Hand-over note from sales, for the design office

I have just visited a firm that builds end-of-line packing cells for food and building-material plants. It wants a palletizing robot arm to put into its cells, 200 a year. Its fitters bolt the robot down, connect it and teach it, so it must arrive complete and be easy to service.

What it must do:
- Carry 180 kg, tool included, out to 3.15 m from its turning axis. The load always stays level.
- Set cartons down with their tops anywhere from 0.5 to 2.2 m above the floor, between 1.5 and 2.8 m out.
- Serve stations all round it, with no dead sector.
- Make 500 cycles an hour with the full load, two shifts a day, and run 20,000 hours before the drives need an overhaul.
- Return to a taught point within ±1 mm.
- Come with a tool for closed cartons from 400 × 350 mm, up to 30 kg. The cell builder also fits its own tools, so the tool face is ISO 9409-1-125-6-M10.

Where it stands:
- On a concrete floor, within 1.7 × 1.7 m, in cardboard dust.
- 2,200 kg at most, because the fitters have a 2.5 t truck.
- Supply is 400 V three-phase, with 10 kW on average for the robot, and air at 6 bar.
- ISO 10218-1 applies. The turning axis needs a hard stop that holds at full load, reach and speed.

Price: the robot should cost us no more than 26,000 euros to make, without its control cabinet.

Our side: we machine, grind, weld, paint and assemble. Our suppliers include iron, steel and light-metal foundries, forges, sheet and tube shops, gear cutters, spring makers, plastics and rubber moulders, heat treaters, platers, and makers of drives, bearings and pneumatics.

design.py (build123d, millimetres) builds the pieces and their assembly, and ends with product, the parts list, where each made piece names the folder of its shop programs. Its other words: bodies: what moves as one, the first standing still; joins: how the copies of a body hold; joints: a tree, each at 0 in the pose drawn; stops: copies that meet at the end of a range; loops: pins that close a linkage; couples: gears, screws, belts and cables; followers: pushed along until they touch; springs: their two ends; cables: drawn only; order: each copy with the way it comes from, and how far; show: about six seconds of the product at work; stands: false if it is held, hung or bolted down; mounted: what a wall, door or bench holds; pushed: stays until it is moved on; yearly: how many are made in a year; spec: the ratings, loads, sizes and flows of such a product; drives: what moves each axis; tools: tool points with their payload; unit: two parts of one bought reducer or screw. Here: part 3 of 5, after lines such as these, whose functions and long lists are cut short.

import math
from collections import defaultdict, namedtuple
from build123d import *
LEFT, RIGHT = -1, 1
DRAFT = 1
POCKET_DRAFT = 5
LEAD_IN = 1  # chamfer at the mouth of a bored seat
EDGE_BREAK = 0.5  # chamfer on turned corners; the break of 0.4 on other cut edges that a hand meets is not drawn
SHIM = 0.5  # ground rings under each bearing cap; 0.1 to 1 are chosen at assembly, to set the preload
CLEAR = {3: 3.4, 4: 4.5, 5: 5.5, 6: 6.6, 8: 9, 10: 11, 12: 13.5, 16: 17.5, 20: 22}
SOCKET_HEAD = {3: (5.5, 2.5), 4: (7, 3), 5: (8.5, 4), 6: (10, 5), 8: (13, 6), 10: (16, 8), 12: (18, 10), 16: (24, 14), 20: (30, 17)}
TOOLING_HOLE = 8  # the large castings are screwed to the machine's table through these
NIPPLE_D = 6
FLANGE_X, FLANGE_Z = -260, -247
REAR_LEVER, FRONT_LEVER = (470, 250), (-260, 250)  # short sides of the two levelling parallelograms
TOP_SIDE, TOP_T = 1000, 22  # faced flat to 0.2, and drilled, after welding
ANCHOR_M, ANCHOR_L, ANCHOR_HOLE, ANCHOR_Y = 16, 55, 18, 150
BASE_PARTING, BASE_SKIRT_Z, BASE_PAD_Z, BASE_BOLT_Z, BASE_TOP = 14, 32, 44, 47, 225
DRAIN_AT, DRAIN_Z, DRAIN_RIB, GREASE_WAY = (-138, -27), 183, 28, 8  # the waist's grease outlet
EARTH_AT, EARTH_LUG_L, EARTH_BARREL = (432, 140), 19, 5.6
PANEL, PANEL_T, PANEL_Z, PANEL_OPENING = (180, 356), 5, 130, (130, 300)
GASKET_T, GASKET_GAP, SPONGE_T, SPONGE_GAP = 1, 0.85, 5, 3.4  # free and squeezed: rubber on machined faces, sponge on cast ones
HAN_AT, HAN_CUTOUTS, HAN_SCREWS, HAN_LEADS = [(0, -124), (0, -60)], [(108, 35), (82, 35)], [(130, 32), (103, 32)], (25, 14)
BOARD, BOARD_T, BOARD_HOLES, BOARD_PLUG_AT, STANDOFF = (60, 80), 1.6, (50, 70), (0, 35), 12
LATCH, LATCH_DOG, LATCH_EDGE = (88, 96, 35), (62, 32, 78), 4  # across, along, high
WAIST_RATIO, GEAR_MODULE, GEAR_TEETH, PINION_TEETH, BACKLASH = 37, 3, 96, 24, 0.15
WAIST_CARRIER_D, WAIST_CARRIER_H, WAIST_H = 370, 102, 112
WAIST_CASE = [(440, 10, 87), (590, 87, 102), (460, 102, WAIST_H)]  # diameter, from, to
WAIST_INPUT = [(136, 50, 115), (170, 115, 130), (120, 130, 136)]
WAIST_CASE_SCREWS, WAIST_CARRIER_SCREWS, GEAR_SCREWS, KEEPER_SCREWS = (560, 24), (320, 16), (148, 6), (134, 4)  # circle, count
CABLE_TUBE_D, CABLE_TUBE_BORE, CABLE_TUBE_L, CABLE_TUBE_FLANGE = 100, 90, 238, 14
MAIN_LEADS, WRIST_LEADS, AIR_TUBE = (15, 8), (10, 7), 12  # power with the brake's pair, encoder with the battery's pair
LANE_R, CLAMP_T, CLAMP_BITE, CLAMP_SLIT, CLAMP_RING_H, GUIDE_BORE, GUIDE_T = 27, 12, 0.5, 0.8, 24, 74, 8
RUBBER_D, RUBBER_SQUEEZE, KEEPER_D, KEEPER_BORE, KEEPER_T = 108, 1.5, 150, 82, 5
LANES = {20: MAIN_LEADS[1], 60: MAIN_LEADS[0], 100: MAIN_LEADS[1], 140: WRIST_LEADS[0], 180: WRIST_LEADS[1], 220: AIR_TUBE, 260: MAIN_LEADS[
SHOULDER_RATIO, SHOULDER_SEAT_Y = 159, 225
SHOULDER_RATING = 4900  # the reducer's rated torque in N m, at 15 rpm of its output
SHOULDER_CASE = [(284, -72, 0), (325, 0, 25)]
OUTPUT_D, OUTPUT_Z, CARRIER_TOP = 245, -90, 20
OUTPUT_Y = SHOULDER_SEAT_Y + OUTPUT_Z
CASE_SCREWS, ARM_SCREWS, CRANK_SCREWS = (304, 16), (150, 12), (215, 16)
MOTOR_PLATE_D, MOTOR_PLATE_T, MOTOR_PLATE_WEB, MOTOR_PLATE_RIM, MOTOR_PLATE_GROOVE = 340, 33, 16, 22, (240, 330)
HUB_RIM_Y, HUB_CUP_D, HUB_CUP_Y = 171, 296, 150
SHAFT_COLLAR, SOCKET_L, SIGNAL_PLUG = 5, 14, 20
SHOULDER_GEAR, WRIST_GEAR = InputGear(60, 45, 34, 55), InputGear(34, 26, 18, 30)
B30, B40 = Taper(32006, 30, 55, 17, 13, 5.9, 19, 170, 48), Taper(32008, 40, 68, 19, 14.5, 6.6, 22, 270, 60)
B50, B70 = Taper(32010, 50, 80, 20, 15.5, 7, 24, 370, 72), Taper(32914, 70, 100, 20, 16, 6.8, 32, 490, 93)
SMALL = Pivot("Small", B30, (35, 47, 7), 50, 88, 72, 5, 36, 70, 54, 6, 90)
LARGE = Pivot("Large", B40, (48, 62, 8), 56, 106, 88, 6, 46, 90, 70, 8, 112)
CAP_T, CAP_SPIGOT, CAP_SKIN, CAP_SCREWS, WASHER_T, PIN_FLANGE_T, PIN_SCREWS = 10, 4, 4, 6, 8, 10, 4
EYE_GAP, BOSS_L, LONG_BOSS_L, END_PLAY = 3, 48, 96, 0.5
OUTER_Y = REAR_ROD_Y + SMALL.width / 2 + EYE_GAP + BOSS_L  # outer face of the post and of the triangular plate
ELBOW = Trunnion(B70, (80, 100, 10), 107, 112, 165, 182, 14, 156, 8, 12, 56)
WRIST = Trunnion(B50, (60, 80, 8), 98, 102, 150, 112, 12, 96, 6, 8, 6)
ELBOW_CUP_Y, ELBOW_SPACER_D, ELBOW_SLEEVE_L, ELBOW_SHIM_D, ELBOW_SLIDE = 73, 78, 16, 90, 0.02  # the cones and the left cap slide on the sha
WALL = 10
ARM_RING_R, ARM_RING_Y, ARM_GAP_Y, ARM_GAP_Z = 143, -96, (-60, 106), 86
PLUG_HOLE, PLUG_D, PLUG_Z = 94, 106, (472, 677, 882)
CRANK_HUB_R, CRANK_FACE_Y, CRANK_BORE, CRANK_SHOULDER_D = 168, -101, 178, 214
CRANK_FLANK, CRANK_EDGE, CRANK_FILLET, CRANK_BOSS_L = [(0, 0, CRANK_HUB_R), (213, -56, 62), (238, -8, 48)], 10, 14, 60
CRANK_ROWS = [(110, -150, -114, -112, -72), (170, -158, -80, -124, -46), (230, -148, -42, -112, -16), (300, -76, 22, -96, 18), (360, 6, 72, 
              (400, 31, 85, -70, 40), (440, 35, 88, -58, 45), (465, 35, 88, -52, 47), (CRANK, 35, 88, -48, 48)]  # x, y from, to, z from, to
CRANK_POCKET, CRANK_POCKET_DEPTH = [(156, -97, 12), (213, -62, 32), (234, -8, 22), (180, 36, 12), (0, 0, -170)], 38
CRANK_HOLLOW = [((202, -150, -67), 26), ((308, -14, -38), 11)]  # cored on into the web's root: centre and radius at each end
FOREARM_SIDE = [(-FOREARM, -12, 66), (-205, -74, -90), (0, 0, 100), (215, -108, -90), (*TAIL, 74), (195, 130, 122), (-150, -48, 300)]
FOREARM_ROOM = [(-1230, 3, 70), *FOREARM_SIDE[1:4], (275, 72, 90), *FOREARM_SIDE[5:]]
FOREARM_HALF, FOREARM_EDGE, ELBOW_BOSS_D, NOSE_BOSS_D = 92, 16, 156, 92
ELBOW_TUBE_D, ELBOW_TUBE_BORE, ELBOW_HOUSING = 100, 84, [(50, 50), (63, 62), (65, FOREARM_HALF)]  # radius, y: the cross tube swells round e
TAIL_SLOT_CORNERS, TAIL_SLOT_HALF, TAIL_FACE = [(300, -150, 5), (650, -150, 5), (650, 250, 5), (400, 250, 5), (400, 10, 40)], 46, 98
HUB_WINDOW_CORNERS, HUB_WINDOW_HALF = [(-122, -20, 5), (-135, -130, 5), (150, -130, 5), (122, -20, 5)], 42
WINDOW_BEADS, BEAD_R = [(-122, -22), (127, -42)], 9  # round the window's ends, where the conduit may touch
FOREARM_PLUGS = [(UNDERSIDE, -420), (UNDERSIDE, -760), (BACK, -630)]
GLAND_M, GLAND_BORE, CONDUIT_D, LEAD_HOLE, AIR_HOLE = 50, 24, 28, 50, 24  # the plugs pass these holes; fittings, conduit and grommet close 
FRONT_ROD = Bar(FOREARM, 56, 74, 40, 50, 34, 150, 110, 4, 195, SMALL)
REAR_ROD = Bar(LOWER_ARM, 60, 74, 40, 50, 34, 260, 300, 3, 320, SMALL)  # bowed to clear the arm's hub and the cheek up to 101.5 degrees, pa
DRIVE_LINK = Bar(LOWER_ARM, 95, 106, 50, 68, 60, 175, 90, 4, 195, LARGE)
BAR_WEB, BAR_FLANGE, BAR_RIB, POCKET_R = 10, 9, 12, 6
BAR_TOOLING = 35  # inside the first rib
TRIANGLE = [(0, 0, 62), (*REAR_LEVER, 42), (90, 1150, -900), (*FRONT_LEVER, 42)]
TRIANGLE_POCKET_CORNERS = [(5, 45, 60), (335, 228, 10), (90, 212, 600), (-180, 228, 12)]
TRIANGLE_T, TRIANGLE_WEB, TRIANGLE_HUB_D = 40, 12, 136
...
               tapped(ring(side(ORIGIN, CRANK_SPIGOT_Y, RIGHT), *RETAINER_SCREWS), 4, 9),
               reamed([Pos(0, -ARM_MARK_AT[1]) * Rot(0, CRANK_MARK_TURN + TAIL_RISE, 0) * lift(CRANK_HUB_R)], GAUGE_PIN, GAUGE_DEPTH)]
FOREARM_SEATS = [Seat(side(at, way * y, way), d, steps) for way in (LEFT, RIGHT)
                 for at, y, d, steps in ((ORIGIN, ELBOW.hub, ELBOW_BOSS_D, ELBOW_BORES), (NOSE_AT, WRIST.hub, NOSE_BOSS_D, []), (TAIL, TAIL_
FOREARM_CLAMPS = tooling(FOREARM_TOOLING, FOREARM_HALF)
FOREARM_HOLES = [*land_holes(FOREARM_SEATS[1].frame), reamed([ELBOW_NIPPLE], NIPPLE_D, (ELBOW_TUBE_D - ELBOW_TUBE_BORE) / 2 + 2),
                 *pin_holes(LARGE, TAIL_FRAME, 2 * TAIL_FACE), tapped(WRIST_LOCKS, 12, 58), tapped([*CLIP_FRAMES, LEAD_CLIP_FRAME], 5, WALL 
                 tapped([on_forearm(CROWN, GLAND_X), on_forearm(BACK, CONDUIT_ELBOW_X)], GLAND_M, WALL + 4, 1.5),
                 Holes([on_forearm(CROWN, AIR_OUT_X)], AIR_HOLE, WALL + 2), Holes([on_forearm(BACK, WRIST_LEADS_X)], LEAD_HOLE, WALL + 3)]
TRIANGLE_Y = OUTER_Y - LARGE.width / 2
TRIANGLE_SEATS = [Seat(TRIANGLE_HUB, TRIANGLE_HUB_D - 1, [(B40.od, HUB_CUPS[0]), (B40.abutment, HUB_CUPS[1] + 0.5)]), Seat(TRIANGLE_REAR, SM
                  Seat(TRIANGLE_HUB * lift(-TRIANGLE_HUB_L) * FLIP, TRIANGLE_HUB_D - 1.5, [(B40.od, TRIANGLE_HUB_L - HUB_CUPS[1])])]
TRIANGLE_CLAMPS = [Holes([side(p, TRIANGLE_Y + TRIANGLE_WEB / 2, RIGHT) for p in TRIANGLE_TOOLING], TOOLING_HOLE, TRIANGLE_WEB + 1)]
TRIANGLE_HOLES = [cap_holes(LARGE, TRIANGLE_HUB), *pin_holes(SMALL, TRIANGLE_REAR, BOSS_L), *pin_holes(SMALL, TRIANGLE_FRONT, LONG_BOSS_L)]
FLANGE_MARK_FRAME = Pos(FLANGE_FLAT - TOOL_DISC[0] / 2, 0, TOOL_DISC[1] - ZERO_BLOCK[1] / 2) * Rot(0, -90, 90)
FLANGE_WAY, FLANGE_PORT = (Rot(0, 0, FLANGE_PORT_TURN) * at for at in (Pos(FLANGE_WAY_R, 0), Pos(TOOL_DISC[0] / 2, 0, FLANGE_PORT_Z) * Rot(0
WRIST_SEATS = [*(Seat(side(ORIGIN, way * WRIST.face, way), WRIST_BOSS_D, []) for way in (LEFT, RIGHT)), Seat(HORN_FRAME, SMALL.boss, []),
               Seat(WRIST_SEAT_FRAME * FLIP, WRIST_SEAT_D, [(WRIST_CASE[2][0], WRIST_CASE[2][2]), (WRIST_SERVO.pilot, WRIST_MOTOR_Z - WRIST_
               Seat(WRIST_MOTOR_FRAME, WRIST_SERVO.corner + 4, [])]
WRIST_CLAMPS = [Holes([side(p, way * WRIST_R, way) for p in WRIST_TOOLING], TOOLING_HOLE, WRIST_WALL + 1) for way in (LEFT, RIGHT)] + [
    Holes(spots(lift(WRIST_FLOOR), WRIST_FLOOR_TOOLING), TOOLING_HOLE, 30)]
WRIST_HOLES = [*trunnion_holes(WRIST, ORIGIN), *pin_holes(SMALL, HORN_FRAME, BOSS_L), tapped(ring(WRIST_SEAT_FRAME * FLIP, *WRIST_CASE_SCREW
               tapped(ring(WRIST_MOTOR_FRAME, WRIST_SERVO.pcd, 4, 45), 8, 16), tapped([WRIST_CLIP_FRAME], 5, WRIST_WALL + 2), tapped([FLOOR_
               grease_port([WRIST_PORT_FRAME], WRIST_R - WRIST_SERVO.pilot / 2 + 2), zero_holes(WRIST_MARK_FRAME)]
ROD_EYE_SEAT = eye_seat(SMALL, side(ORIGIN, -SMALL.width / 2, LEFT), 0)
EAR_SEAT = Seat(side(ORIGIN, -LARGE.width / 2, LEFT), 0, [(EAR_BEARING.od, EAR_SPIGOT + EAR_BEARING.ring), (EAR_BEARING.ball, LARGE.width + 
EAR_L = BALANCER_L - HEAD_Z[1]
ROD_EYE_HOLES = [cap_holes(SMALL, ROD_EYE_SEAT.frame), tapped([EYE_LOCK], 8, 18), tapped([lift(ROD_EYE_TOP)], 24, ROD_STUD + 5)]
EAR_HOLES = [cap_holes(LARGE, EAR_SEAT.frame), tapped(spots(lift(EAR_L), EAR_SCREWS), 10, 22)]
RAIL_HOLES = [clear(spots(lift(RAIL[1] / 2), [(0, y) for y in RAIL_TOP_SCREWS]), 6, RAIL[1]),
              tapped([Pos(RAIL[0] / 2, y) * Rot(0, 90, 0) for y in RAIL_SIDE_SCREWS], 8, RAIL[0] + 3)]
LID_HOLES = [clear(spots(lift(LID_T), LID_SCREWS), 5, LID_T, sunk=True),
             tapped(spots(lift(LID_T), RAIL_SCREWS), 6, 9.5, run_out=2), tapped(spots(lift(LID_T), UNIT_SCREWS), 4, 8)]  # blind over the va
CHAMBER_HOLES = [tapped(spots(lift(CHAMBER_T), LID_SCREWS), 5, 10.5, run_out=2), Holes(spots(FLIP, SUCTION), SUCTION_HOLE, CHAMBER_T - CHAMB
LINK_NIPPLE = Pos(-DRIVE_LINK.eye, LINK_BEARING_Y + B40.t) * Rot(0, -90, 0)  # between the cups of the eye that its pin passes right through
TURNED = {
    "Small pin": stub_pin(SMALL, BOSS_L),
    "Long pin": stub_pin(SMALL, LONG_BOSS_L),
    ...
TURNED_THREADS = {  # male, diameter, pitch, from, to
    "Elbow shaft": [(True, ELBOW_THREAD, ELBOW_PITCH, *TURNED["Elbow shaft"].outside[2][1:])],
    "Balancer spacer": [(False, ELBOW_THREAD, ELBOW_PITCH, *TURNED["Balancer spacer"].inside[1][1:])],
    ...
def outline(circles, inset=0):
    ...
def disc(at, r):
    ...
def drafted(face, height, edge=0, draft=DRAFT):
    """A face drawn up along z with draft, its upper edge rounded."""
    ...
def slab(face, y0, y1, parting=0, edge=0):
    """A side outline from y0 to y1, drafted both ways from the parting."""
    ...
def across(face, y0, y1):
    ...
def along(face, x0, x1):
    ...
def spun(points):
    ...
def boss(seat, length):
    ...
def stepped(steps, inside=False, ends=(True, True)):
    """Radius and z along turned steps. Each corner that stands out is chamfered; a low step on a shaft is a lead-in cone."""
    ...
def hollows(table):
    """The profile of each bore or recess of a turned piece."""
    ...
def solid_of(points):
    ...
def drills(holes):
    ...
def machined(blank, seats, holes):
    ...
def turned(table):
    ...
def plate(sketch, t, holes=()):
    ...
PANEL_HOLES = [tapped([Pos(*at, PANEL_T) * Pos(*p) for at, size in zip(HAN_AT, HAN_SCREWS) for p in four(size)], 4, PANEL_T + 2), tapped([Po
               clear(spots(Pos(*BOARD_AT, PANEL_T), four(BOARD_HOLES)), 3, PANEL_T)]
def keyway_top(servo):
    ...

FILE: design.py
def crank_casting():
    """The web dips under the lower arm and crosses to the far side of the drive link: 60 MPa at most under 180 kg at full reach, 190 at the drive's peak."""
    spigot, face = CRANK_SPIGOT_D / 2, CRANK_SPIGOT_Y
    (mouth, wide), (end, narrow) = ((Vector(at), r) for at, r in CRANK_HOLLOW)
    with BuildPart() as hollow:
        Cone(wide, narrow, (end - mouth).length, align=UP)
        fillet(hollow.edges().sort_by(Axis.Z)[-1], CRANK_EDGE)
    with BuildPart() as crank:
        for x, y0, y1, z0, z1 in CRANK_ROWS:
            with BuildSketch(Plane.YZ.offset(x)):
                with Locations(((y0 + y1) / 2, (z0 + z1) / 2)):
                    RectangleRounded(y1 - y0, z1 - z0, CRANK_EDGE)
        loft()
        add(slab(outline(CRANK_FLANK), -HUB_RIM_Y, CRANK_FACE_Y, -OUTPUT_Y, CRANK_EDGE))
        fillet(crank.edges(Select.NEW), CRANK_FILLET)
        add(boss(CRANK_SEATS[1], CRANK_BOSS_L))
        add(side(ORIGIN, 0, RIGHT) * solid_of([(CRANK_SHOULDER_D / 2 + 1, CRANK_FACE_Y - 1), (CRANK_SHOULDER_D / 2, ARM_RING_Y), (spigot, ARM_RING_Y),
                                               (spigot, face - LEAD_IN), (spigot - LEAD_IN, face)]))
        add(across(disc(ORIGIN, CRANK_BORE / 2), -HUB_RIM_Y, face), mode=Mode.SUBTRACT)
        add(hub_cup(LEFT), mode=Mode.SUBTRACT)
        add(slab(outline(CRANK_POCKET), -HUB_RIM_Y, CRANK_POCKET_DEPTH - HUB_RIM_Y, -HUB_RIM_Y, 8), mode=Mode.SUBTRACT)
        add(Plane(mouth, z_dir=end - mouth) * hollow.part, mode=Mode.SUBTRACT)
    return crank.part


def hub_cup(way):
    """Room in a hub for the nose of the reducer's case."""
    return side(ORIGIN, way * HUB_CUP_Y, way) * solid_of([(HUB_CUP_D / 2, 0), (HUB_CUP_D / 2 + 2, 30)])


def make_crank():
    return machined(crank_casting(), CRANK_SEATS, CRANK_CLAMPS + CRANK_HOLES)


# ---- Forearm
def forearm_room(inset):
    return slab(outline(FOREARM_ROOM, inset), inset - FOREARM_HALF, FOREARM_HALF - inset, edge=FOREARM_EDGE - inset)


def core_holes(frames):
    return [f * solid_of([(PLUG_HOLE / 2, -WALL - 4), (PLUG_HOLE / 2, 2)]) for f in frames]


def forearm_casting():
    with BuildPart() as arm:
        add(slab(outline(FOREARM_SIDE), -FOREARM_HALF, FOREARM_HALF, edge=FOREARM_EDGE))
        add([boss(seat, abs(seat.frame.position.Y) - FOREARM_HALF + 8) for seat in FOREARM_SEATS])
        add(forearm_room(WALL), mode=Mode.SUBTRACT)
        add(across(outline(rounded(HUB_WINDOW_CORNERS)), -HUB_WINDOW_HALF, HUB_WINDOW_HALF), mode=Mode.SUBTRACT)
        add([across(disc(at, BEAD_R), -HUB_WINDOW_HALF, HUB_WINDOW_HALF) for at in WINDOW_BEADS])
        add(side(ORIGIN, 0, RIGHT) * solid_of([(r, -y) for r, y in reversed(ELBOW_HOUSING)] + ELBOW_HOUSING))
        add(across(disc(ORIGIN, ELBOW_TUBE_BORE / 2), -ELBOW.hub, ELBOW.hub), mode=Mode.SUBTRACT)
        add(across(outline(rounded(TAIL_SLOT_CORNERS)), -TAIL_SLOT_HALF, TAIL_SLOT_HALF), mode=Mode.SUBTRACT)
        add(core_holes([on_forearm(*at) for at in FOREARM_PLUGS]), mode=Mode.SUBTRACT)
    return arm.part


def make_forearm():
    return machined(forearm_casting(), FOREARM_SEATS, FOREARM_CLAMPS + FOREARM_HOLES)


# ---- Drive link, levelling rods and triangular plate
def bar_seats(bar):
    return [eye_seat(bar.pivot, side((x, 0), -bar.pivot.width / 2, LEFT), 2 * bar.eye - 1) for x in (0, bar.length)]


def pockets(face, middle, width, web):
    """A drafted pocket in each side, down to the web."""
    one = Plane.XZ.offset(-middle - width / 2) * drafted(face, (width - web) / 2, 3, POCKET_DRAFT)
    return [one, one.mirror(Plane.XZ.offset(-middle))]


def bar_ribs(bar):
    bay = (bar.length - 2 * bar.first_rib) / (bar.ribs - 1)
    return [bar.first_rib + k * bay for k in range(bar.ribs)]


def bar_casting(bar):
    top, under, far = bar.offset + bar.height / 2, bar.offset - bar.height / 2, bar.length - bar.knee
    circles = [(0, 0, bar.neck), (bar.knee, under - bar.bend, -bar.bend), (far, under - bar.bend, -bar.bend),
               (bar.length, 0, bar.neck), (far, top - bar.bend, bar.bend), (bar.knee, top - bar.bend, bar.bend)]
    with BuildSketch() as bays:
        add(outline(circles, BAR_FLANGE))
        with Locations([(x, 0) for x in bar_ribs(bar)]):
            Rectangle(BAR_RIB, 4 * top, mode=Mode.SUBTRACT)
        with Locations((0, 0), (bar.length, 0)):
            Rectangle(2 * (bar.eye + BAR_RIB if bar.pivot is SMALL else bar.first_rib), 4 * top, mode=Mode.SUBTRACT)
        fillet([v for e in bays.edges().filter_by(Axis.Y) for v in e.vertices()], POCKET_R)
    with BuildPart() as rod:
        add(slab(outline(circles), -bar.width / 2, bar.width / 2, edge=3))
        add([p for face in bays.faces() for p in pockets(face, 0, bar.width, BAR_WEB)], mode=Mode.SUBTRACT)
        add([slab(disc((x, 0), bar.eye), -bar.pivot.width / 2, bar.pivot.width / 2) for x in (0, bar.length)])
    return rod.part


def bar_holes(bar):
    nipple = [reamed([LINK_NIPPLE], NIPPLE_D, bar.eye - B40.od / 2 + 2)] if bar is DRIVE_LINK else []
    return [cap_holes(bar.pivot, seat.frame) for seat in bar_seats(bar)] + nipple


def bar_clamps(bar):
    return [Holes([side((x, bar.offset), -BAR_WEB / 2, LEFT) for x in (bar.first_rib + BAR_TOOLING, bar.length - bar.first_rib - BAR_TOOLING)], TOOLING_HOLE, BAR_WEB + 1)]


def ribbed_bar(bar):
    return machined(bar_casting(bar), bar_seats(bar), bar_clamps(bar) + bar_holes(bar))


def make_front_rod():
    return ribbed_bar(FRONT_ROD)


def make_rear_rod():
    return ribbed_bar(REAR_ROD)


def make_drive_link():
    return ribbed_bar(DRIVE_LINK)


def triangle_casting():
    with BuildPart() as triangle:
        add(slab(outline(TRIANGLE), TRIANGLE_Y - TRIANGLE_T / 2, TRIANGLE_Y + TRIANGLE_T / 2, TRIANGLE_Y, 6))
        add(pockets(outline(rounded(TRIANGLE_POCKET_CORNERS)), TRIANGLE_Y, TRIANGLE_T, TRIANGLE_WEB), mode=Mode.SUBTRACT)
        for at, d, length in ((ORIGIN, TRIANGLE_HUB_D, TRIANGLE_HUB_L), (REAR_LEVER, SMALL.boss, BOSS_L), (FRONT_LEVER, SMALL.boss, LONG_BOSS_L)):
            add(slab(disc(at, d / 2), OUTER_Y - length, OUTER_Y, TRIANGLE_Y))
    return triangle.part


def make_triangular_plate():
    return machined(triangle_casting(), TRIANGLE_SEATS, TRIANGLE_CLAMPS + TRIANGLE_HOLES)


# ---- Wrist
def wrist_plan(inset=0):
    return outline([(FLANGE_X, 0, WRIST_R), (200, 20 - WRIST_R, 20), (200, WRIST_R - 20, 20)], inset)


def wrist_casting():
    with BuildPart() as horn:  # leans out to carry the front levelling rod beside the forearm
        add(across(outline(HORN_SIDE), 0, OUTER_Y))
        add(across(outline(rounded(HORN_WINDOW_CORNERS)), 0, OUTER_Y), mode=Mode.SUBTRACT)
        add(along(outline(rounded(HORN_FRONT_CORNERS)), -400, 100), mode=Mode.INTERSECT)
    with BuildPart() as wrist:
        add(across(outline(WRIST_SIDE), -WRIST.face, WRIST.face))
        extrude(wrist_plan(), amount=300, both=True, mode=Mode.INTERSECT)
        with Locations(WRIST_MARK_AT):
            Box(*WRIST_MARK, align=(Align.MIN, Align.CENTER, Align.MIN))
        extrude(lift(WRIST_FLOOR) * wrist_plan(WRIST_WALL), amount=400, dir=(0, 0, 1), mode=Mode.SUBTRACT)
        add(along(outline(rounded(WRIST_NOTCH_CORNERS)), -450, FLANGE_X), mode=Mode.SUBTRACT)
        with BuildSketch(Plane.XZ):
            with Locations(WRIST_WINDOW_AT):
                SlotOverall(*WRIST_WINDOW)
        extrude(amount=WRIST.face, both=True, mode=Mode.SUBTRACT)
        add(horn.part)
        add(along(outline(rounded(HORN_RIB_CORNERS)), *HORN_RIB_X))
        for seat, length in zip(WRIST_SEATS, (WRIST.face - WRIST.ear, WRIST.face - WRIST.ear, BOSS_L, 20, 12)):
            add(boss(seat, length))
        with BuildSketch(Plane.XY.offset(WRIST_POCKET_Z)):  # pockets in the underside
            add(outline(rounded(REAR_POCKET_CORNERS)))
            with Locations((FLANGE_X, 0)), PolarLocations(FRONT_POCKET_AT[0], 1, FRONT_POCKET_AT[1]):
                SlotOverall(*FRONT_POCKET, rotation=90)
            mirror(about=Plane.XZ)
        extrude(amount=30, dir=(0, 0, -1), mode=Mode.SUBTRACT)
    return wrist.part


def make_wrist_housing():
    return machined(wrist_casting(), WRIST_SEATS, WRIST_CLAMPS + WRIST_HOLES)


# ---- Balancer
def head_casting(stock=0):
    """A screwed cap with spanner flats."""
    with BuildPart() as head:
        with BuildSketch(Plane.XY.offset(-stock)):
            RegularPolygon(HEAD_FLATS / 2, 6, major_radius=False)
        extrude(amount=HEAD_L + 2 * stock, taper=DRAFT)
        rim = [(BARREL_D / 2 + 2.5, HEAD_L + stock)] if stock else []
        add(solid_of([(HEAD_D / 2, -stock), (HEAD_D / 2 - 1.5, HEAD_L - HEAD_CONE), (BARREL_D / 2 + 3, HEAD_L), *rim]), mode=Mode.INTERSECT)
    return head.part


def balancer_head(table):
    with BuildPart() as head:
        add(head_casting())
        add(solid_of(hollows(table)[0]), mode=Mode.SUBTRACT)
    return machined(head.part, [], table.holes)


def make_rod_head():
    return balancer_head(TURNED["Rod head"])


def make_blind_head():
    return balancer_head(TURNED["Blind head"])


def eye_outline(r, length):
    with BuildSketch() as shape:
        Circle(r)
        Rectangle(2 * r, length, align=(Align.CENTER, Align.MIN))
    return shape.face()


def make_rod_eye():
    return machined(across(eye_outline(ROD_EYE_R, ROD_EYE_TOP), -SMALL.width / 2, SMALL.width / 2), [ROD_EYE_SEAT], ROD_EYE_HOLES)


def make_balancer_ear():
    return machined(across(eye_outline(EAR_R, EAR_L), -LARGE.width / 2, LARGE.width / 2), [EAR_SEAT], EAR_HOLES)


def spring_seat_blank():
    with BuildSketch() as blank:
        Circle(BARREL_BORE / 2 - 0.5)
        Circle(GUIDE_TUBE_D / 2 + 0.2, mode=Mode.SUBTRACT)
    return blank.sketch


def make_spring_seat():
    return plate(spring_seat_blank(), SEAT_T)


def make_guide_tube():
    with BuildPart() as tube:
        Cylinder(GUIDE_TUBE_D / 2, GUIDE_TUBE_L, align=UP)
        Cylinder(GUIDE_TUBE_D / 2 - GUIDE_TUBE_WALL, GUIDE_TUBE_L, align=UP, mode=Mode.SUBTRACT)
        chamfer(tube.edges().group_by(Axis.Z)[-1], LEAD_IN)
    return tube.part


def coil_spring(spring):
    with BuildPart() as coil:
        Cylinder(spring.outer / 2, spring.fitted, align=UP)
        Cylinder(spring.outer / 2 - spring.wire, spring.fitted, align=UP, mode=Mode.SUBTRACT)
    return coil.part


def make_outer_spring():
    return coil_spring(SPRINGS["Outer spring"])


def make_middle_spring():
    return coil_spring(SPRINGS["Middle spring"])


def make_inner_spring():
    return coil_spring(SPRINGS["Inner spring"])


# ---- Gripper
WING_HOLES = [(y, LID_Z + RAIL[1] / 2 + up) for y in RAIL_SIDE_SCREWS for up in (0, WING_HOLES_UP)]
WING_Z = WING_H - BRACKET_H
BRACKET_EDGE = [(BRACKET_WING / 2, -BRACKET_H), (BRACKET_WING / 2, WING_Z), (BRACKET_TOP / 2 + WING_SLOPE, WING_Z), (BRACKET_TOP / 2, WING_Z + WING_SLOPE), (BRACKET_TOP / 2, 0)]
BRACKET_LEG = [(-y, z) for y, z in reversed(BRACKET_EDGE)] + BRACKET_EDGE


def bracket_top_holes():
    with BuildSketch() as holes:
        with PolarLocations(TOOL_PCD / 2, TOOL_SCREWS, 30):
            Circle(CLEAR[10] / 2)
        with Locations((TOOL_PCD / 2, 0)):
            Circle(TOOL_DOWEL / 2 + 0.15)
    return holes.sketch


def bracket_leg():
    """One side of the U, from the level of its top."""
    with BuildSketch() as leg:
        Polygon(*BRACKET_LEG, align=None)
        chamfer([v for v in leg.vertices() if abs(v.X) == BRACKET_WING / 2], EDGE_BREAK)
    return leg.face()

def make_gripper_bracket():
    with BuildPart() as bracket:
        with BuildSketch(Plane.XZ):
            with Locations((0, -BRACKET_H)):
                RectangleRounded(BRACKET_W, 2 * BRACKET_H, BRACKET_R + BRACKET_T)
                RectangleRounded(BRACKET_W - 2 * BRACKET_T, 2 * (BRACKET_H - BRACKET_T), BRACKET_R, mode=Mode.SUBTRACT)
        extrude(amount=BRACKET_WING / 2, both=True)
        extrude(Plane.YZ * bracket_leg(), amount=BRACKET_W, both=True, mode=Mode.INTERSECT)
        with BuildSketch(Plane.YZ):
            with Locations(WING_HOLES):
                Circle(CLEAR[8] / 2)
        extrude(amount=BRACKET_W, both=True, mode=Mode.SUBTRACT)
        extrude(bracket_top_holes(), amount=-BRACKET_T, mode=Mode.SUBTRACT)
    return bracket.part


def make_gripper_rail():
    with BuildPart() as rail:
        Box(RAIL[0], BRACKET_WING, RAIL[1])
    return machined(rail.part, [], RAIL_HOLES)


def gripper_lid_blank():
    with BuildSketch() as blank:
        RectangleRounded(*GRIPPER, GRIPPER_R)
        with Locations(EJECTOR_AT):
            Circle(EJECTOR_PORT / 2, mode=Mode.SUBTRACT)
    return blank.sketch


def make_gripper_lid():
    return plate(gripper_lid_blank(), LID_T, LID_HOLES)


def vacuum_zones():
    with BuildSketch() as zones:
        with Locations((0, -CHAMBER_POCKET_Y), (0, CHAMBER_POCKET_Y)):
            RectangleRounded(*CHAMBER_POCKET, CHAMBER_POCKET_R)
    return zones.sketch


def make_lid_gasket():
    with BuildSketch() as blank:
        RectangleRounded(*GRIPPER, GRIPPER_R)
        add(vacuum_zones(), mode=Mode.SUBTRACT)
        with Locations(LID_SCREWS):
            Circle(CLEAR[5] / 2, mode=Mode.SUBTRACT)
    return plate(blank.sketch, GASKET_T)


def make_vacuum_chamber():
    with BuildPart() as chamber:
        with BuildSketch():
            RectangleRounded(*GRIPPER, GRIPPER_R)
        extrude(amount=CHAMBER_T)
        extrude(lift(CHAMBER_T) * vacuum_zones(), amount=-CHAMBER_DEPTH, mode=Mode.SUBTRACT)
    return machined(chamber.part, [], CHAMBER_HOLES)


def make_foam_pad():
    with BuildSketch() as blank:
        RectangleRounded(*GRIPPER, GRIPPER_R)
        with Locations(SUCTION):
            Circle(FOAM_HOLE / 2, mode=Mode.SUBTRACT)
    return plate(blank.sketch, FOAM_T)


# ---- Pins, shafts, sleeves and caps
def make_small_pin():
    return turned(TURNED["Small pin"])


def make_long_pin():
    return turned(TURNED["Long pin"])


def make_crank_pin():
    return turned(TURNED["Crank pin"])


def make_tail_pin():
    return turned(TURNED["Tail pin"])


def make_tail_sleeve():
    return turned(TURNED["Tail sleeve"])


def make_tail_washer():
    return turned(TURNED["Tail washer"])


def make_small_washer():
    return turned(TURNED["Small washer"])


def make_large_washer():
    return turned(TURNED["Large washer"])


def make_pinion_washer():
    return turned(TURNED["Pinion washer"])


def ground_spacer(table):
    d, _, end = table.outside[0]
    with BuildPart() as spacer:
        add(turned(table))
        Cylinder(d, end - SPACER_STOCK / 2, align=UP, mode=Mode.INTERSECT)
    return spacer.part


def make_hub_spacer():
    return ground_spacer(TURNED["Hub spacer"])


def make_elbow_spacer():
    return ground_spacer(TURNED["Elbow spacer"])


def make_stop_pin():
    return turned(TURNED["Stop pin"])


def make_crush_cup():
    return turned(TURNED["Crush cup"])


def make_small_cap():
    return turned(TURNED["Small cap"])


def make_large_cap():
    return turned(TURNED["Large cap"])


def make_link_seal_cap():
    return turned(TURNED["Link seal cap"])


def make_ear_cap():
    return turned(TURNED["Ear cap"])


def make_elbow_cap():
    return turned(TURNED["Elbow cap"])


def make_wrist_cap():
    return turned(TURNED["Wrist cap"])


def make_elbow_sleeve():
    return turned(TURNED["Elbow sleeve"])


def make_wrist_sleeve():
    return turned(TURNED["Wrist sleeve"])


def make_elbow_shaft():
    return turned(TURNED["Elbow shaft"])


def make_wrist_shaft():
    return turned(TURNED["Wrist shaft"])


def make_balancer_spacer():
    return turned(TURNED["Balancer spacer"])


def make_cable_tube():
    return turned(TURNED["Cable tube"])


def make_clamp_ring():
    return turned(TURNED["Clamp ring"])


def harness_clamp_blank():
    """Each line is laid in from the rim, with its plug on."""
    with BuildSketch() as blank:
        Circle(RUBBER_D / 2)
        for lane, d in LANES.items():
            with PolarLocations(LANE_R, 1, lane):
                Circle((d - CLAMP_BITE) / 2, mode=Mode.SUBTRACT)
                Rectangle(RUBBER_D, CLAMP_SLIT, align=(Align.MIN, Align.CENTER), mode=Mode.SUBTRACT)
    return blank.sketch


def make_harness_clamp():
    return plate(harness_clamp_blank(), CLAMP_T)


def harness_keeper_blank():
    with BuildSketch() as blank:
        Circle(KEEPER_D / 2)
        Circle(KEEPER_BORE / 2, mode=Mode.SUBTRACT)
        with PolarLocations(KEEPER_SCREWS[0] / 2, KEEPER_SCREWS[1]):
            Circle(CLEAR[6] / 2, mode=Mode.SUBTRACT)
    return blank.sketch


def make_harness_keeper():
    return plate(harness_keeper_blank(), KEEPER_T)


def make_harness_guide():
    with BuildSketch() as blank:
        Circle(RUBBER_D / 2)
        Circle(GUIDE_BORE / 2, mode=Mode.SUBTRACT)
    return plate(blank.sketch, GUIDE_T)


def make_bearing_retainer():
    return turned(TURNED["Bearing retainer"])


def make_tool_flange():
    with BuildPart() as flange:
        add(turned(TURNED["Tool flange"]))
        split(bisect_by=Plane(FLANGE_MARK_FRAME), keep=Keep.BOTTOM)
    return flange.part


def make_balancer_barrel():
    return turned(TURNED["Balancer barrel"])


def make_balancer_rod():
    return turned(TURNED["Balancer rod"])


def make_balancer_piston():
    with BuildPart() as piston:
        add(turned(TURNED["Balancer piston"]))
        add(rings([(BARREL_BORE, *BAND_GROOVE[1:])], BAND_GROOVE[0]), mode=Mode.SUBTRACT)
    return piston.part


# ---- Bought: fasteners
def hexagon(flats, z0, z1):
    with BuildPart() as prism:
        with BuildSketch(Plane.XY.offset(z0)):
            RegularPolygon(flats / 2, 6, major_radius=False)
        extrude(amount=z1 - z0)
    return prism.part


def rings(steps, bore=0):
    """Plain steps (diameter, from, to) round a bore."""
    return spun([(bore / 2, steps[0][1]), *((d / 2, z) for d, z0, z1 in steps for z in (z0, z1)), (bore / 2, steps[-1][2])])


def cap_screw(m, length):
    head, key = SOCKET_HEAD[m]
    with BuildPart() as screw:
        add(solid_of([(m / 2 - 0.6, -length), (m / 2, 0.6 - length), (m / 2, 0), (head / 2, 0), (head / 2, 0.9 * m), (head / 2 - 0.09 * m, m)]))
        add(hexagon(key, 0.45 * m, m), mode=Mode.SUBTRACT)
    return screw.part


def countersunk_screw(m, length):
    with BuildPart() as screw:
        add(solid_of([(m / 2 - 0.6, -length), (m / 2, 0.6 - length), (m / 2, -0.62 * m), (1.12 * m, 0)]))
        add(hexagon(round(0.62 * m), -0.44 * m, 0), mode=Mode.SUBTRACT)
    return screw.part


def set_screw(m, length):
    with BuildPart() as screw:
        add(solid_of([(m / 2 - 0.6, -length), (m / 2, 0.6 - length), (m / 2, 0)]))
        add(hexagon(m / 2, -0.8 * m, 0), mode=Mode.SUBTRACT)
    return screw.part


def hex_nut(m, flats, height):
    with BuildPart() as nut:
        add(hexagon(flats, 0, height))
        add(spun([(m / 2, 0), (flats / 2 - 0.1, 0), (0.6 * flats, 0.08 * flats), (0.6 * flats, height - 0.08 * flats), (flats / 2 - 0.1, height), (m / 2, height)]), mode=Mode.INTERSECT)
    return nut.part


def make_piston_nut():
    with BuildPart() as nut:
        add(hex_nut(20, 30, 18))
        add(spun([(10, 18), (14, 18), (14, 22), (12, 24), (10, 24)]))
    return nut.part


def make_earth_lug():
    with BuildPart() as lug:
        with BuildSketch():
            Circle(7.5)
            Rectangle(EARTH_LUG_L - 5, 4.8, align=(Align.MIN, Align.CENTER))
            Circle(4.2, mode=Mode.SUBTRACT)
        extrude(amount=1)
        add(Pos(EARTH_LUG_L, 0, EARTH_BARREL / 2 + 0.1) * Rot(0, 90, 0) * rings([(EARTH_BARREL, -6, 0)], EARTH_BARREL - 2))
    return lug.part


def make_floor_anchor():
    return solid_of([(ANCHOR_M / 2, 0), (ANCHOR_M / 2, ANCHOR_L - 2), (ANCHOR_M / 2 - 2, ANCHOR_L)])  # drawn down to the floor only


def make_dowel():
    return solid_of([(4, 0), (5, 1), (5, 19), (4, 20)])


def make_grease_plug():
    """DIN 906: it seals in its 1:16 taper thread, and needs no face."""
    d, length = 10, 8
    with BuildPart() as plug:
        Cone(d / 2 - length / 32, d / 2, length, align=DOWN)
        chamfer(plug.edges().sort_by(Axis.Z)[0], 0.6)
        add(hexagon(5, -4, 0), mode=Mode.SUBTRACT)
    return plug.part


def make_grease_nipple():
    r = NIPPLE_D / 2 + 0.04  # over its ribs
    return spun([(1, -CAP_SKIN), (r - 0.4, -CAP_SKIN), (r, 0.8 - CAP_SKIN), (r, 0), (r + 1, 0), (r + 1, 1.5), (r - 0.5, 1.5), (1, 0)])


def parallel_key(servo):
    with BuildSketch() as plan:
        SlotOverall(servo.key[2], servo.key[0])
    return plate(plan.sketch, servo.key[1])


# ---- Bought: bearings and seals
RACE_ANGLE = 15


def raceway(b, z):
    """Radius of a taper bearing's outer raceway at the height z."""
    return (b.bore + b.od) / 4 + 0.52 * b.roller + (z - 0.46 * b.t) * math.tan(math.radians(RACE_ANGLE))


def taper_cup(b):
    return spun([(raceway(b, 0) + 0.04, 0), (b.od / 2 - 1, 0), (b.od / 2, 1), (b.od / 2, b.cup), (raceway(b, b.cup) + 0.04, b.cup)])


def taper_cone(b):
    lean, middle = math.radians(RACE_ANGLE), 0.46 * b.t
    low, high = (raceway(b, f * b.t) - b.roller / math.cos(lean) + 0.3 for f in (0.16, 0.86))
    with BuildPart() as cone:
        add(spun([(b.bore / 2, 0), (low + 0.8, 0), (low + 0.8, 0.12 * b.t), (low, 0.16 * b.t), (high, 0.86 * b.t), (high + 2, 0.86 * b.t), (high + 2, b.t), (b.bore / 2 + 1, b.t), (b.bore / 2, b.t - 1)]))
        with Locations([f * Rot(0, RACE_ANGLE, 0) for f in ring(lift(middle), 2 * raceway(b, middle) - b.roller / math.cos(lean), b.count)]):
            Cylinder(b.roller / 2, 0.62 * b.t)
    return cone.part


def shim_ring(b):
    return rings([(b.od - 0.2, 0, SHIM)], b.abutment)


def ball_ring(b, outer, sealed=False):
    pitch, gap = (b.bore + b.od) / 2, 0.6 * b.ball
    with BuildPart() as race:
        add(rings([(b.od, 0, b.width)], pitch + gap) if outer else rings([(pitch - gap, 0, b.width)], b.bore))
        with Locations((0, 0, b.width / 2)):
            if outer:
                Torus(pitch / 2, b.ball / 2 + 0.04, mode=Mode.SUBTRACT)
            else:
                with PolarLocations(pitch / 2, b.count, 7.5):
                    Sphere(b.ball / 2)
        if sealed:
            add([rings([(pitch + gap + 2, z, z + 2)], pitch - gap + RUNNING) for z in (0.5, b.width - 2.5)])
    return race.part


def spherical_ring(b, outer):
    with BuildPart() as race:
        if outer:
            Cylinder(b.od / 2, b.ring)
            chamfer(race.edges().filter_by(GeomType.CIRCLE), 1)
            Sphere(b.ball / 2 + 0.02, mode=Mode.SUBTRACT)
        else:
            add(rings([(b.od, -b.width / 2, b.width / 2)], b.bore))
            Sphere(b.ball / 2, mode=Mode.INTERSECT)
    return race.part


def make_rod_wiper():
    r, outer, w = WIPER[0] / 2, WIPER[1] / 2, WIPER[2]
    return spun([(r - 0.1, -3), (r + 1, -3), (r + 3, 0), (outer, 0), (outer, w - 0.5), (outer - 0.5, w), (r + 1, w), (r + 1, 0)])


def make_wear_band():
    d, z0, z1 = BAND_GROOVE
    with BuildPart() as band:
        add(rings([(BARREL_BORE - RUNNING, z0 + 0.15, z1 - 0.15)], d))
        Box(BARREL_BORE, 4, z1, align=(Align.MIN, Align.CENTER, Align.MIN), mode=Mode.SUBTRACT)
    return band.part


def shaft_seal(size):
    """Closed side on z = 0; the lip is drawn a tenth into its shaft."""
    r, outer, w = size[0] / 2, size[1] / 2, size[2]
    return spun([(r + 1.5, 0), (outer - 0.5, 0), (outer, 0.7), (outer, w - 0.7), (outer - 0.5, w), (outer - 2, w), (outer - 2, 0.28 * w), (r + 2.4, 0.28 * w),
                 (r + 2.4, 0.95 * w), (r + 1.4, 0.95 * w), (r - 0.1, 0.72 * w), (r + 1.4, 0.28 * w)])


ORING_CORD, ORING_GROOVE = 3, (4, 2.4)
WAIST_ORING, SHOULDER_ORING, WRIST_ORING, EJECTOR_ORING, OUTLET_ORING = 480, 262, 147, 18, 14
HUB_ORING, RIM_ORING = 187, 233  # inside and outside the screw holes that pass through a shoulder reducer's output


def o_ring(bore):
    with BuildPart() as seal:
        Torus((bore + ORING_CORD) / 2, ORING_CORD / 2)
    return seal.part


def oring_groove(bore, face):
    return rings([(bore + ORING_CORD + ORING_GROOVE[0], face - ORING_GROOVE[1], face)], bore + ORING_CORD - ORING_GROOVE[0])


# ---- Bought: cycloidal reducers, each with its own pair of angular-contact main bearings
RUNNING = 0.1
WAIST_CARRIER_HOLES = [tapped(ring(FLIP, *WAIST_CARRIER_SCREWS), 16, 30)]
WAIST_INPUT_HOLES = [tapped(ring(lift(WAIST_INPUT[1][2]), *GEAR_SCREWS), 8, 15)]
SHOULDER_CARRIER_HOLES = [tapped(ring(lift(OUTPUT_Z) * FLIP, *ARM_SCREWS), 16, 28), clear(ring(lift(0), *CRANK_SCREWS), 12, -OUTPUT_Z), grease_port([lift(OUTPUT_Z) * FLIP], 16)]
WRIST_CARRIER_HOLES = [tapped(ring(lift(WRIST_CARRIER[1]) * FLIP, *FLANGE_SCREWS), 12, 23)]


def reducer_case(steps, bore, oring, face, holes):
    with BuildPart() as case:
        add(rings(steps, bore + RUNNING))
        add(oring_groove(oring, face), mode=Mode.SUBTRACT)
        add(drills([holes]), mode=Mode.SUBTRACT)
    return case.part


def with_grease_way(blank, mouth):
    with BuildPart() as carrier:
        add(blank)
        add(mouth * rings([(GREASE_WAY, 0, WAIST_H)]), mode=Mode.SUBTRACT)
        add(mouth * oring_groove(OUTLET_ORING, ORING_GROOVE[1]), mode=Mode.SUBTRACT)
    return carrier.part


def make_waist_reducer_case():
    _, under, face = WAIST_CASE[1]
    with BuildPart() as case:
        add(reducer_case(WAIST_CASE, WAIST_CARRIER_D, WAIST_ORING, face, clear(ring(lift(face), *WAIST_CASE_SCREWS), 12, face - under)))
        add(rings([(WAIST_CASE[0][0], WAIST_CARRIER_H + 2, WAIST_H)], WAIST_INPUT[0][0] + RUNNING))
        with PolarLocations(math.hypot(*DRAIN_AT), 3, math.degrees(math.atan2(DRAIN_AT[1], DRAIN_AT[0]))):  # open to the gear room at its three cranks
            Cylinder(25, WAIST_H, align=UP, mode=Mode.SUBTRACT)
    return case.part


def make_waist_reducer_carrier():
    well = Seat(lift(WAIST_CARRIER_H), 0, [(WAIST_INPUT[0][0] + RUNNING, WAIST_CARRIER_H - WAIST_INPUT[0][1] + RUNNING)])
    return machined(with_grease_way(rings([(WAIST_CARRIER_D, 0, WAIST_CARRIER_H)], WAIST_INPUT[2][0]), Pos(*DRAIN_AT)), [well], WAIST_CARRIER_HOLES)


def make_waist_reducer_input():
    return machined(rings(WAIST_INPUT, CABLE_TUBE_D + 6), [], WAIST_INPUT_HOLES)


def make_shoulder_reducer_case():
    face = SHOULDER_CASE[1][2]
    return reducer_case(SHOULDER_CASE, OUTPUT_D, SHOULDER_ORING, face, clear(ring(lift(face), *CASE_SCREWS), 12, face))


def make_shoulder_reducer_carrier():
    wells = [Seat(lift(CARRIER_TOP), 0, [(SHOULDER_GEAR.hub + 2, 95)]), *(Seat(f, 0, [(20, CARRIER_TOP)]) for f in ring(lift(CARRIER_TOP), *CRANK_SCREWS))]
    with BuildPart() as carrier:
        add(rings([(OUTPUT_D, OUTPUT_Z, CARRIER_TOP)]))
        add([oring_groove(bore, OUTPUT_Z + ORING_GROOVE[1]) for bore in (HUB_ORING, RIM_ORING)], mode=Mode.SUBTRACT)
    return machined(carrier.part, wells, SHOULDER_CARRIER_HOLES)


def make_wrist_reducer_case():
    return reducer_case(WRIST_CASE, WRIST_CARRIER[0], WRIST_ORING, WRIST_CASE[2][2], clear(ring(lift(0), *WRIST_CASE_SCREWS), 8, -WRIST_CASE[1][1]))


def make_wrist_reducer_carrier():
    _, face, top = WRIST_CARRIER
    well = Seat(lift(top), 0, [(WRIST_GEAR.hub + 2, top - face - 2)])  # closed by the unit's sealing cap
    return machined(with_grease_way(rings([WRIST_CARRIER]), FLANGE_WAY * lift(face)), [well], WRIST_CARRIER_HOLES)


def input_gear(servo, gear):
    """The reducer's sun pinion, keyed to the motor's shaft; z from the motor's face."""
    end = -servo.shaft_l - gear.head_l
    with BuildPart() as pinion:
        add(solid_of(stepped([(gear.head, end, -servo.shaft_l - 4), (gear.hub, -servo.shaft_l - 4, -SHAFT_COLLAR - 1)])))
        Cylinder(servo.shaft / 2, servo.shaft_l, align=DOWN, mode=Mode.SUBTRACT)
        Cylinder(CLEAR[servo.tip] / 2, -end, align=DOWN, mode=Mode.SUBTRACT)
        Box(keyway_top(servo), servo.key[0], servo.shaft_l, align=(Align.MIN, Align.CENTER, Align.MAX), mode=Mode.SUBTRACT)
    return pinion.part


# ---- Bought: servos with brake and absolute encoder (face on z = 0, shaft toward -z)
def key_frame(servo):
    return Pos(servo.shaft / 2 - 0.6 * servo.key[1] - 0.1, 0, -servo.shaft_l / 2 - 4) * Rot(0, 90, 0)


def sockets(servo):
    """Frame and diameter of the power socket and of the encoder's."""
    return [(Pos(servo.side / 2 - 2, 0, 0.62 * servo.length) * Rot(0, 90, 0), servo.plug), (Pos(servo.cap_d / 2, 0, servo.length + servo.cap_l / 2) * Rot(0, 90, 0), SIGNAL_PLUG)]


def shaft_hole(servo):
    return [tapped([lift(-servo.shaft_l) * FLIP], servo.tip, max(22, 2 * servo.tip))]


def servo_stator(servo):
    half, stack, (frame, plug) = servo.side / 2, servo.stack * servo.length, sockets(servo)[0]
    with BuildPart() as stator:
        with BuildSketch():
            Rectangle(servo.side, servo.side)
            Circle(servo.corner / 2, mode=Mode.INTERSECT)
            with PolarLocations(servo.pcd / 2, 4, 45):
                Circle(CLEAR[servo.screw] / 2, mode=Mode.SUBTRACT)
        extrude(amount=servo.flange)
        for z0, z1, inset in ((servo.flange, stack, 2), (stack, stack + 2, 3.5), (stack + 2, servo.length, 2)):  # frame, seam, brake housing
            with BuildSketch(Plane.XY.offset(z0)):
                Rectangle(2 * (half - inset), 2 * (half - inset))
                Rectangle(servo.pcd - 2 * inset, servo.pcd - 2 * inset, rotation=45, mode=Mode.INTERSECT)
                with PolarLocations(servo.pcd / 2, 4, 45):
                    Circle(servo.screw + 1, mode=Mode.SUBTRACT)
            extrude(amount=z1 - z0)
        Cylinder(servo.pilot / 2, 3, align=DOWN)
        add(frame * rings([(plug - 6, -4, SOCKET_L)]))
        add(rings([(servo.shaft + 7 + RUNNING, -3, 30), (servo.rotor + 2, 30, stack - 12), (servo.shaft - 5 + RUNNING, stack - 12, stack + 6), (1.4 * half, stack + 6, servo.length)]), mode=Mode.SUBTRACT)
    return stator.part


def servo_rotor(servo):
    stack = servo.stack * servo.length
    with BuildPart() as rotor:
        add(solid_of(stepped([(servo.shaft, -servo.shaft_l, -SHAFT_COLLAR), (servo.shaft + 7, -SHAFT_COLLAR, 30 + RUNNING), (servo.rotor, 30 + RUNNING, stack - 12 - RUNNING),
                              (servo.shaft - 5, stack - 12 - RUNNING, servo.length - 2), (9, servo.length - 2, servo.length + 20)])))
        add(key_frame(servo) * parallel_key(servo), mode=Mode.SUBTRACT)
    return machined(rotor.part, [], shaft_hole(servo))


def servo_brake(servo):
    return rings([(0.7 * servo.side, servo.stack * servo.length + 6, servo.length)], servo.shaft - 4)


def servo_encoder(servo):
    r, end, (frame, plug) = servo.cap_d / 2, servo.length + servo.cap_l, sockets(servo)[1]
    with BuildPart() as encoder:
        add(solid_of([(0.39 * servo.side, servo.length), (0.39 * servo.side, servo.length + 5), (r, servo.length + 8), (r, end - 6), (r - 6, end)]))
        add(frame * rings([(plug - 6, -2, SOCKET_L)]))
        add(rings([(10, servo.length, servo.length + 22)]), mode=Mode.SUBTRACT)
        add(spun([(24, servo.length + 8), (r - 3, servo.length + 8), (r - 3, end - 7), (0, end - 7), (0, servo.length + 28), (24, servo.length + 28)]), mode=Mode.SUBTRACT)
    return encoder.part


def plug_outlet(d):
    return Pos(0, -1.2 * d, SOCKET_L + 0.6 * d) * Rot(90, 0, 0)


def angled_plug(d):
    """Keyed, with a screwed coupling ring; the lead leaves toward -y."""
    with BuildPart() as plug:
        add(solid_of(stepped([(d, 3, SOCKET_L + 1), (d - 3, SOCKET_L + 1, SOCKET_L + 1.1 * d)])))
        add(plug_outlet(d) * rings([(0.75 * d, -1.2 * d, 0)]))
        add(rings([(d - 6, 0, SOCKET_L)]), mode=Mode.SUBTRACT)
    return plug.part


# ---- Bought: connectors, buffers and dress pack
HAN_H, HAN_GLAND_Z = 100, 72
HAN_GLAND_X = [length / 2 + 10.5 for length, _ in HAN_SCREWS]


def base_connector(k):
    (length, width), cutout = HAN_SCREWS[k], HAN_CUTOUTS[k]
    with BuildPart() as connector:
        with BuildSketch():
            RectangleRounded(length + 11, width + 12, 4)
            with Locations(four(HAN_SCREWS[k])):
                Circle(CLEAR[4] / 2, mode=Mode.SUBTRACT)
        extrude(amount=5)
        with BuildSketch():
            RectangleRounded(length - 10, 43, 6)
        extrude(amount=30)
        with BuildSketch(Plane.XY.offset(30)):
            RectangleRounded(length - 12, 41, 6)
        extrude(amount=HAN_H - 30, taper=2)
        Box(cutout[0] - 4, cutout[1] - 2, 20, align=DOWN)
        with Locations((0, 0, 30)):  # locking lever
            Box(50, 51, 16)
        add(lift(HAN_GLAND_Z) * Rot(0, 90, 0) * rings([(HAN_LEADS[k] + 8, 0, HAN_GLAND_X[k])]))
    return connector.part


def make_air_inlet():
    with BuildPart() as union:
        add(rings([(22, -24, 0), (21, 0, 20)]))
        add(hexagon(26, 0, 7))
        Cylinder(AIR_TUBE / 2 + 0.1, 60, mode=Mode.SUBTRACT)
    return union.part


FITTING_H = 26


def push_in_fitting(tube):
    with BuildPart() as fitting:
        add(rings([(G14, -7, 0), (tube + 7, 0, 23), (tube + 2, 23, 24), (tube + 5, 24, FITTING_H)]))
        add(hexagon(tube + 8, 0, 5.5))
        add(rings([(8.5, -7, 3), (tube + 0.2, 3, FITTING_H)]), mode=Mode.SUBTRACT)
    return fitting.part


def make_standoff():
    with BuildPart() as post:
        add(hexagon(5.5, 0, STANDOFF))
        Cylinder(1.5, STANDOFF, align=UP, mode=Mode.SUBTRACT)
    return post.part


def stop_buffer(d, height, m, stud):
    with BuildPart() as buffer:
        add(solid_of([(m / 2 - 0.6, -stud), (m / 2, 0.6 - stud), (m / 2, 0), (d / 2, 0), (d / 2 - 2, height)]))
        fillet(buffer.edges().sort_by(Axis.Z)[-1], height // 3)
    return buffer.part


def make_blanking_plug():
    r = PLUG_HOLE / 2 + 0.2
    return spun([(0, 4), (PLUG_D / 2 - 3, 3), (PLUG_D / 2, 1.5), (PLUG_D / 2, 0), (r, 0), (r, -WALL - 1), (r + 0.6, -WALL - 1.2), (r - 2, -WALL - 6), (r - 3, -WALL - 6), (r - 3, 0), (0, 0)])


def grommet(hole):
    r = hole / 2 + 0.2
    return spun([(r - 3, 1), (r - 2, 2), (r + 3, 2), (r + 4, 0), (r, 0), (r, -WALL - 1), (r + 0.6, -WALL - 1.2), (r - 1.5, -WALL - 4), (r - 3, -WALL - 2)])


GLAND_H, ELBOW_BEND, CONDUIT_GRIP = 26, 34, 16
ELBOW_OUTLET = Pos(ELBOW_BEND + CONDUIT_GRIP, 0, 8 + ELBOW_BEND) * Rot(0, 90, 0)


def conduit_fitting(angled):
    mouth = ELBOW_OUTLET if angled else lift(GLAND_H)
    with BuildPart() as fitting:
        add(rings([(GLAND_M, -WALL, 0)]))
        add(hexagon(GLAND_M + 5, 0, 8))
        Cylinder(GLAND_BORE / 2, 4 * WALL, mode=Mode.SUBTRACT)
        if angled:
            with BuildSketch(Plane.XY.offset(8)):
                Circle(CONDUIT_D / 2 + 3)
                Circle(GLAND_BORE / 2, mode=Mode.SUBTRACT)
            revolve(axis=Axis((ELBOW_BEND, 0, 8), (0, 1, 0)), revolution_arc=90)
        add(mouth * rings([(CONDUIT_D + 12, -CONDUIT_GRIP - 3, 0)], CONDUIT_D + 0.4))
    return fitting.part


def clip_eye(d):
    return -clip_reach(d), 0, d / 2 + 2.5


def saddle_clip(d):
    with BuildPart() as clip:
        with BuildSketch(Plane.XZ):
            with Locations((-clip_reach(d), 0)):
                Rectangle(clip_reach(d) + 6, 2, align=(Align.MIN, Align.MIN))
            with Locations(clip_eye(d)[::2]):
                Circle(d / 2 + 2.4)
                Circle(d / 2 + 0.1, mode=Mode.SUBTRACT)
        extrude(amount=6, both=True)
        Cylinder(CLEAR[5] / 2, 6, mode=Mode.SUBTRACT)
    return clip.part


EJECTOR_INLET = Pos(-EJECTOR[0] / 2, 0, PORT_Z) * Rot(0, -90, 0)
VALVE_PORTS = [Pos(-VALVE[0] / 2, 2, PORT_Z) * Rot(0, -90, 0), Pos(VALVE[0] / 2, 2, PORT_Z) * Rot(0, 90, 0), Pos(0, VALVE[1] / 2, PORT_Z) * Rot(-90, 0, 0)]
EJECTOR_HOLES, VALVE_HOLES = ([Holes(ports, 8, depth, G14, 9, G14_PITCH)] for ports, depth in (([EJECTOR_INLET], EJECTOR[0]), (VALVE_PORTS, 19)))


def air_block(size, screws, ports):
    with BuildPart() as block:
        Box(*size, align=UP)
        chamfer(block.edges().filter_by(Axis.X), 1)
    return machined(block.part, [], [*ports, clear(spots(lift(size[2]), screws), 4, size[2])])

def make_ejector():
    with BuildPart() as ejector:
        add(air_block(EJECTOR, EJECTOR_SCREWS, [*EJECTOR_HOLES, Holes([FLIP], EJECTOR_PORT, PORT_Z)]))
        add(oring_groove(EJECTOR_ORING, ORING_GROOVE[1]), mode=Mode.SUBTRACT)
        for way in (LEFT, RIGHT):  # the sunk screws of its side covers
            for head in spots(side((0, EJECTOR[2] / 2), way * EJECTOR[1] / 2, way), four(EJECTOR_SIDE_SCREWS)):
                add([head * rings([(7, -2, 0)], 5.5), head * hexagon(2.5, -1.5, 0)], mode=Mode.SUBTRACT)
    return ejector.part


def make_air_valve():
    with BuildPart() as valve:
        add(air_block(VALVE, VALVE_SCREWS, VALVE_HOLES))
        add(Pos(0, 3, VALVE[2]) * rings([(12, 0, 12), (18, 12, 22)]))
    return valve.part


# ---- Bill of materials
CREAM, BLACK = "#e9e6da paint", "#1d1d20 paint"
PIECES = {}


def thread(male, d, pitch, frame, z0, z1):
    return {"male": male, "d": d, "pitch": pitch, "from": list((frame * lift(z0)).position), "to": list((frame * lift(z1)).position)}


def threads(holes, most=100):
    return [thread(False, h.tap, h.pitch, f, 0, -min(h.tap_depth, most)) for h in holes if h.tap for f in h.frames]


def made(names, material, finish, planned=()):
    for name in names.split(", "):
        own = [*planned, *threads(TURNED[name].holes if name in TURNED else ()), *(thread(*t[:3], lift(0), *t[3:]) for t in TURNED_THREADS.get(name, ()))]
        PIECES[name] = {"folder": name.lower().replace(" ", "_"), "material": material, "finish": finish, **({"threads": own} if own else {})}


def bought(name, what, finish, grams, material="alloy steel", **more):
    PIECES[name] = {"bought": what, "material": material, "finish": finish, "grams": grams, **more}


made("Sole plate, Pedestal leg, Pedestal rail, Knee brace, Corner gusset, Middle gusset, Outrigger sole, Outrigger back, Outrigger gusset", "mild steel S235", BLACK)
made("Top plate", "mild steel S235", BLACK, threads(TOP_PLATE_HOLES, TOP_T))
made("Base", "ductile iron", CREAM, threads(BASE_HOLES, BASE_PAD_Z))
for _name, _holes in (("Turret", TURRET_CLAMPS + TURRET_HOLES), ("Lower arm", ARM_HOLES), ("Crank", CRANK_HOLES), ("Forearm", FOREARM_HOLES), ("Triangular plate", TRIANGLE_HOLES),
                      ("Drive link", bar_holes(DRIVE_LINK)), ("Front rod", bar_holes(FRONT_ROD)), ("Rear rod", bar_holes(REAR_ROD)), ("Rod head, Blind head", [])):
    made(_name, "ductile iron", CREAM, threads(_holes))
made("Wrist housing", "aluminium A356", CREAM, threads(WRIST_HOLES))
made("Motor plate", "aluminium 6061-T6", CREAM, threads(MOTOR_PLATE_HOLES, MOTOR_PLATE_T))
made("Connector plate", "mild steel S235", CREAM, threads(PANEL_HOLES, PANEL_T))
made("Lid gasket, Harness clamp, Harness guide", "rubber NBR", "black rubber")
made("Battery board", "FR4", "green plastic")
made("Stop pad", "rubber NBR", "#d9c53a plastic")
made("Small pin, Long pin, Crank pin, Tail pin, Stop pin", "alloy steel 42CrMo4", CREAM)
made("Elbow shaft, Wrist shaft, Tail sleeve, Elbow sleeve, Wrist sleeve, Centre gear, Waist pinion, Locating pin, Diamond pin", "alloy steel 42CrMo4", "blackened steel")
made("Stop latch", "alloy steel 42CrMo4", CREAM, threads(LATCH_HOLES, LATCH_DOG[1]))
made("Latch gib", "structural steel S355", CREAM)
made("Rating plate", "stainless steel 304", "stainless steel")
made("Small cap, Large cap, Link seal cap, Ear cap, Elbow cap, Wrist cap, Tail washer, Balancer spacer", "steel C45", CREAM)
made("Small washer, Large washer, Pinion washer, Hub spacer, Elbow spacer, Cable tube, Bearing retainer", "steel C45", "blackened steel")
made("Harness keeper, Crush cup, Spring seat, Guide tube", "mild steel S235", "blackened steel")
made("Clamp ring", "aluminium 6061-T6", "aluminium")
made("Tool flange, Zero block", "steel C45", "nickel")
made("Balancer barrel", "structural steel S355", CREAM)
made("Balancer rod", "steel C45", "chrome")
made("Balancer piston", "ductile iron", "cast iron")
made("Rod eye", "steel C45", CREAM, threads(ROD_EYE_HOLES))
made("Balancer ear", "steel C45", CREAM, threads(EAR_HOLES))
made("Outer spring, Middle spring, Inner spring", "spring steel", "blackened steel")
made("Gripper bracket", "stainless steel 304", "stainless steel")
made("Gripper rail", "aluminium 6061-T6", "aluminium", threads(RAIL_HOLES, RAIL[0]))
made("Gripper lid", "aluminium 6061-T6", "aluminium", threads(LID_HOLES, LID_T))
made("Vacuum chamber", "aluminium 6061-T6", "aluminium", threads(CHAMBER_HOLES))
made("Foam pad, Connector gasket", "foam", "black foam")

for _b in (B30, B40, B50, B70):
    _what = f"taper roller bearing {_b.code}, {_b.bore} x {_b.od} x {_b.t}"
    bought(f"Bearing {_b.code} outer ring", _what, "ground steel", round(_b.grams / 3), "bearing steel 100Cr6")
    bought(f"Bearing {_b.code} inner ring", _what, "ground steel", round(2 * _b.grams / 3), "bearing steel 100Cr6")
for _b in (B30, B40, B50):
    bought(f"Shim {_b.od}", f"bearing shim ring {_b.abutment} x {_b.od} x {SHIM}, steel", "bright steel", round((_b.od ** 2 - _b.abutment ** 2) * SHIM / 162), "steel DC01")
bought("Elbow shim", f"shim ring DIN988 {B70.bore} x {ELBOW_SHIM_D} x {SHIM}, steel", "bright steel", 10, "steel DC01")
for _name, _what, _grams in (("Crank", "thin section ball bearing 61840-2RS, 200 x 250 x 24, 98 kN, sealed on both sides and greased for life", (1150, 1400)),
                             ("Pinion", "ball bearing 6011, 55 x 90 x 18, 29 kN", (170, 220))):
    bought(f"{_name} bearing outer ring", _what, "ground steel", _grams[0], "bearing steel")
    bought(f"{_name} bearing inner ring", _what, "ground steel", _grams[1], "bearing steel")
for _name, _grams in (("outer", 180), ("inner", 340)):
    bought(f"Ear bearing {_name} ring", "spherical plain bearing GE40-FW-2RS, 40 x 68 x 40, PTFE fabric, sealed and maintenance-free", "ground steel", _grams, "bearing steel 100Cr6")
SEALS = [SMALL.seal, LARGE.seal, INPUT_SEAL, HUB_SEAL, WRIST.seal, ELBOW.seal, TUBE_SEAL]
for _d, _od, _w in SEALS:
    bought(f"Shaft seal {_d}", f"rotary shaft seal {_d} x {_od} x {_w}, type A, nbr", "black rubber", round((_od ** 2 - _d ** 2) * _w / 600), "rubber")
for _name, _d in (("Waist", WAIST_ORING), ("Shoulder", SHOULDER_ORING), ("Hub", HUB_ORING), ("Rim", RIM_ORING), ("Wrist", WRIST_ORING), ("Ejector", EJECTOR_ORING), ("Outlet", OUTLET_ORING)):
    PIECES[f"{_name} O-ring"] = {"bought": f"ORING {_d}x{ORING_CORD}"}

WAIST_UNIT = f"hollow cycloidal reducer, {WAIST_RATIO} to 1, 4900 N m, with main bearings and seals"
SHOULDER_UNIT = f"two-stage cycloidal reducer, size 500, {SHOULDER_RATIO} to 1, {SHOULDER_RATING} N m, with main bearings and seals"
WRIST_UNIT = f"two-stage cycloidal reducer, size 60, {WRIST_RATIO} to 1, 600 N m, with main bearings and seals"
bought("Waist reducer case", WAIST_UNIT, CREAM, 48000)
bought("Waist reducer carrier", WAIST_UNIT, "grey steel", 68000, threads=threads(WAIST_CARRIER_HOLES))
bought("Waist reducer input", WAIST_UNIT, "bright steel", 4500, threads=threads(WAIST_INPUT_HOLES))
bought("Shoulder reducer case", SHOULDER_UNIT, "grey steel", 16000)
bought("Shoulder reducer carrier", SHOULDER_UNIT, "bright steel", 36000, threads=threads(SHOULDER_CARRIER_HOLES))
bought("Shoulder input gear", SHOULDER_UNIT, "blackened steel", 1200)
bought("Wrist reducer case", WRIST_UNIT, CREAM, 3100)
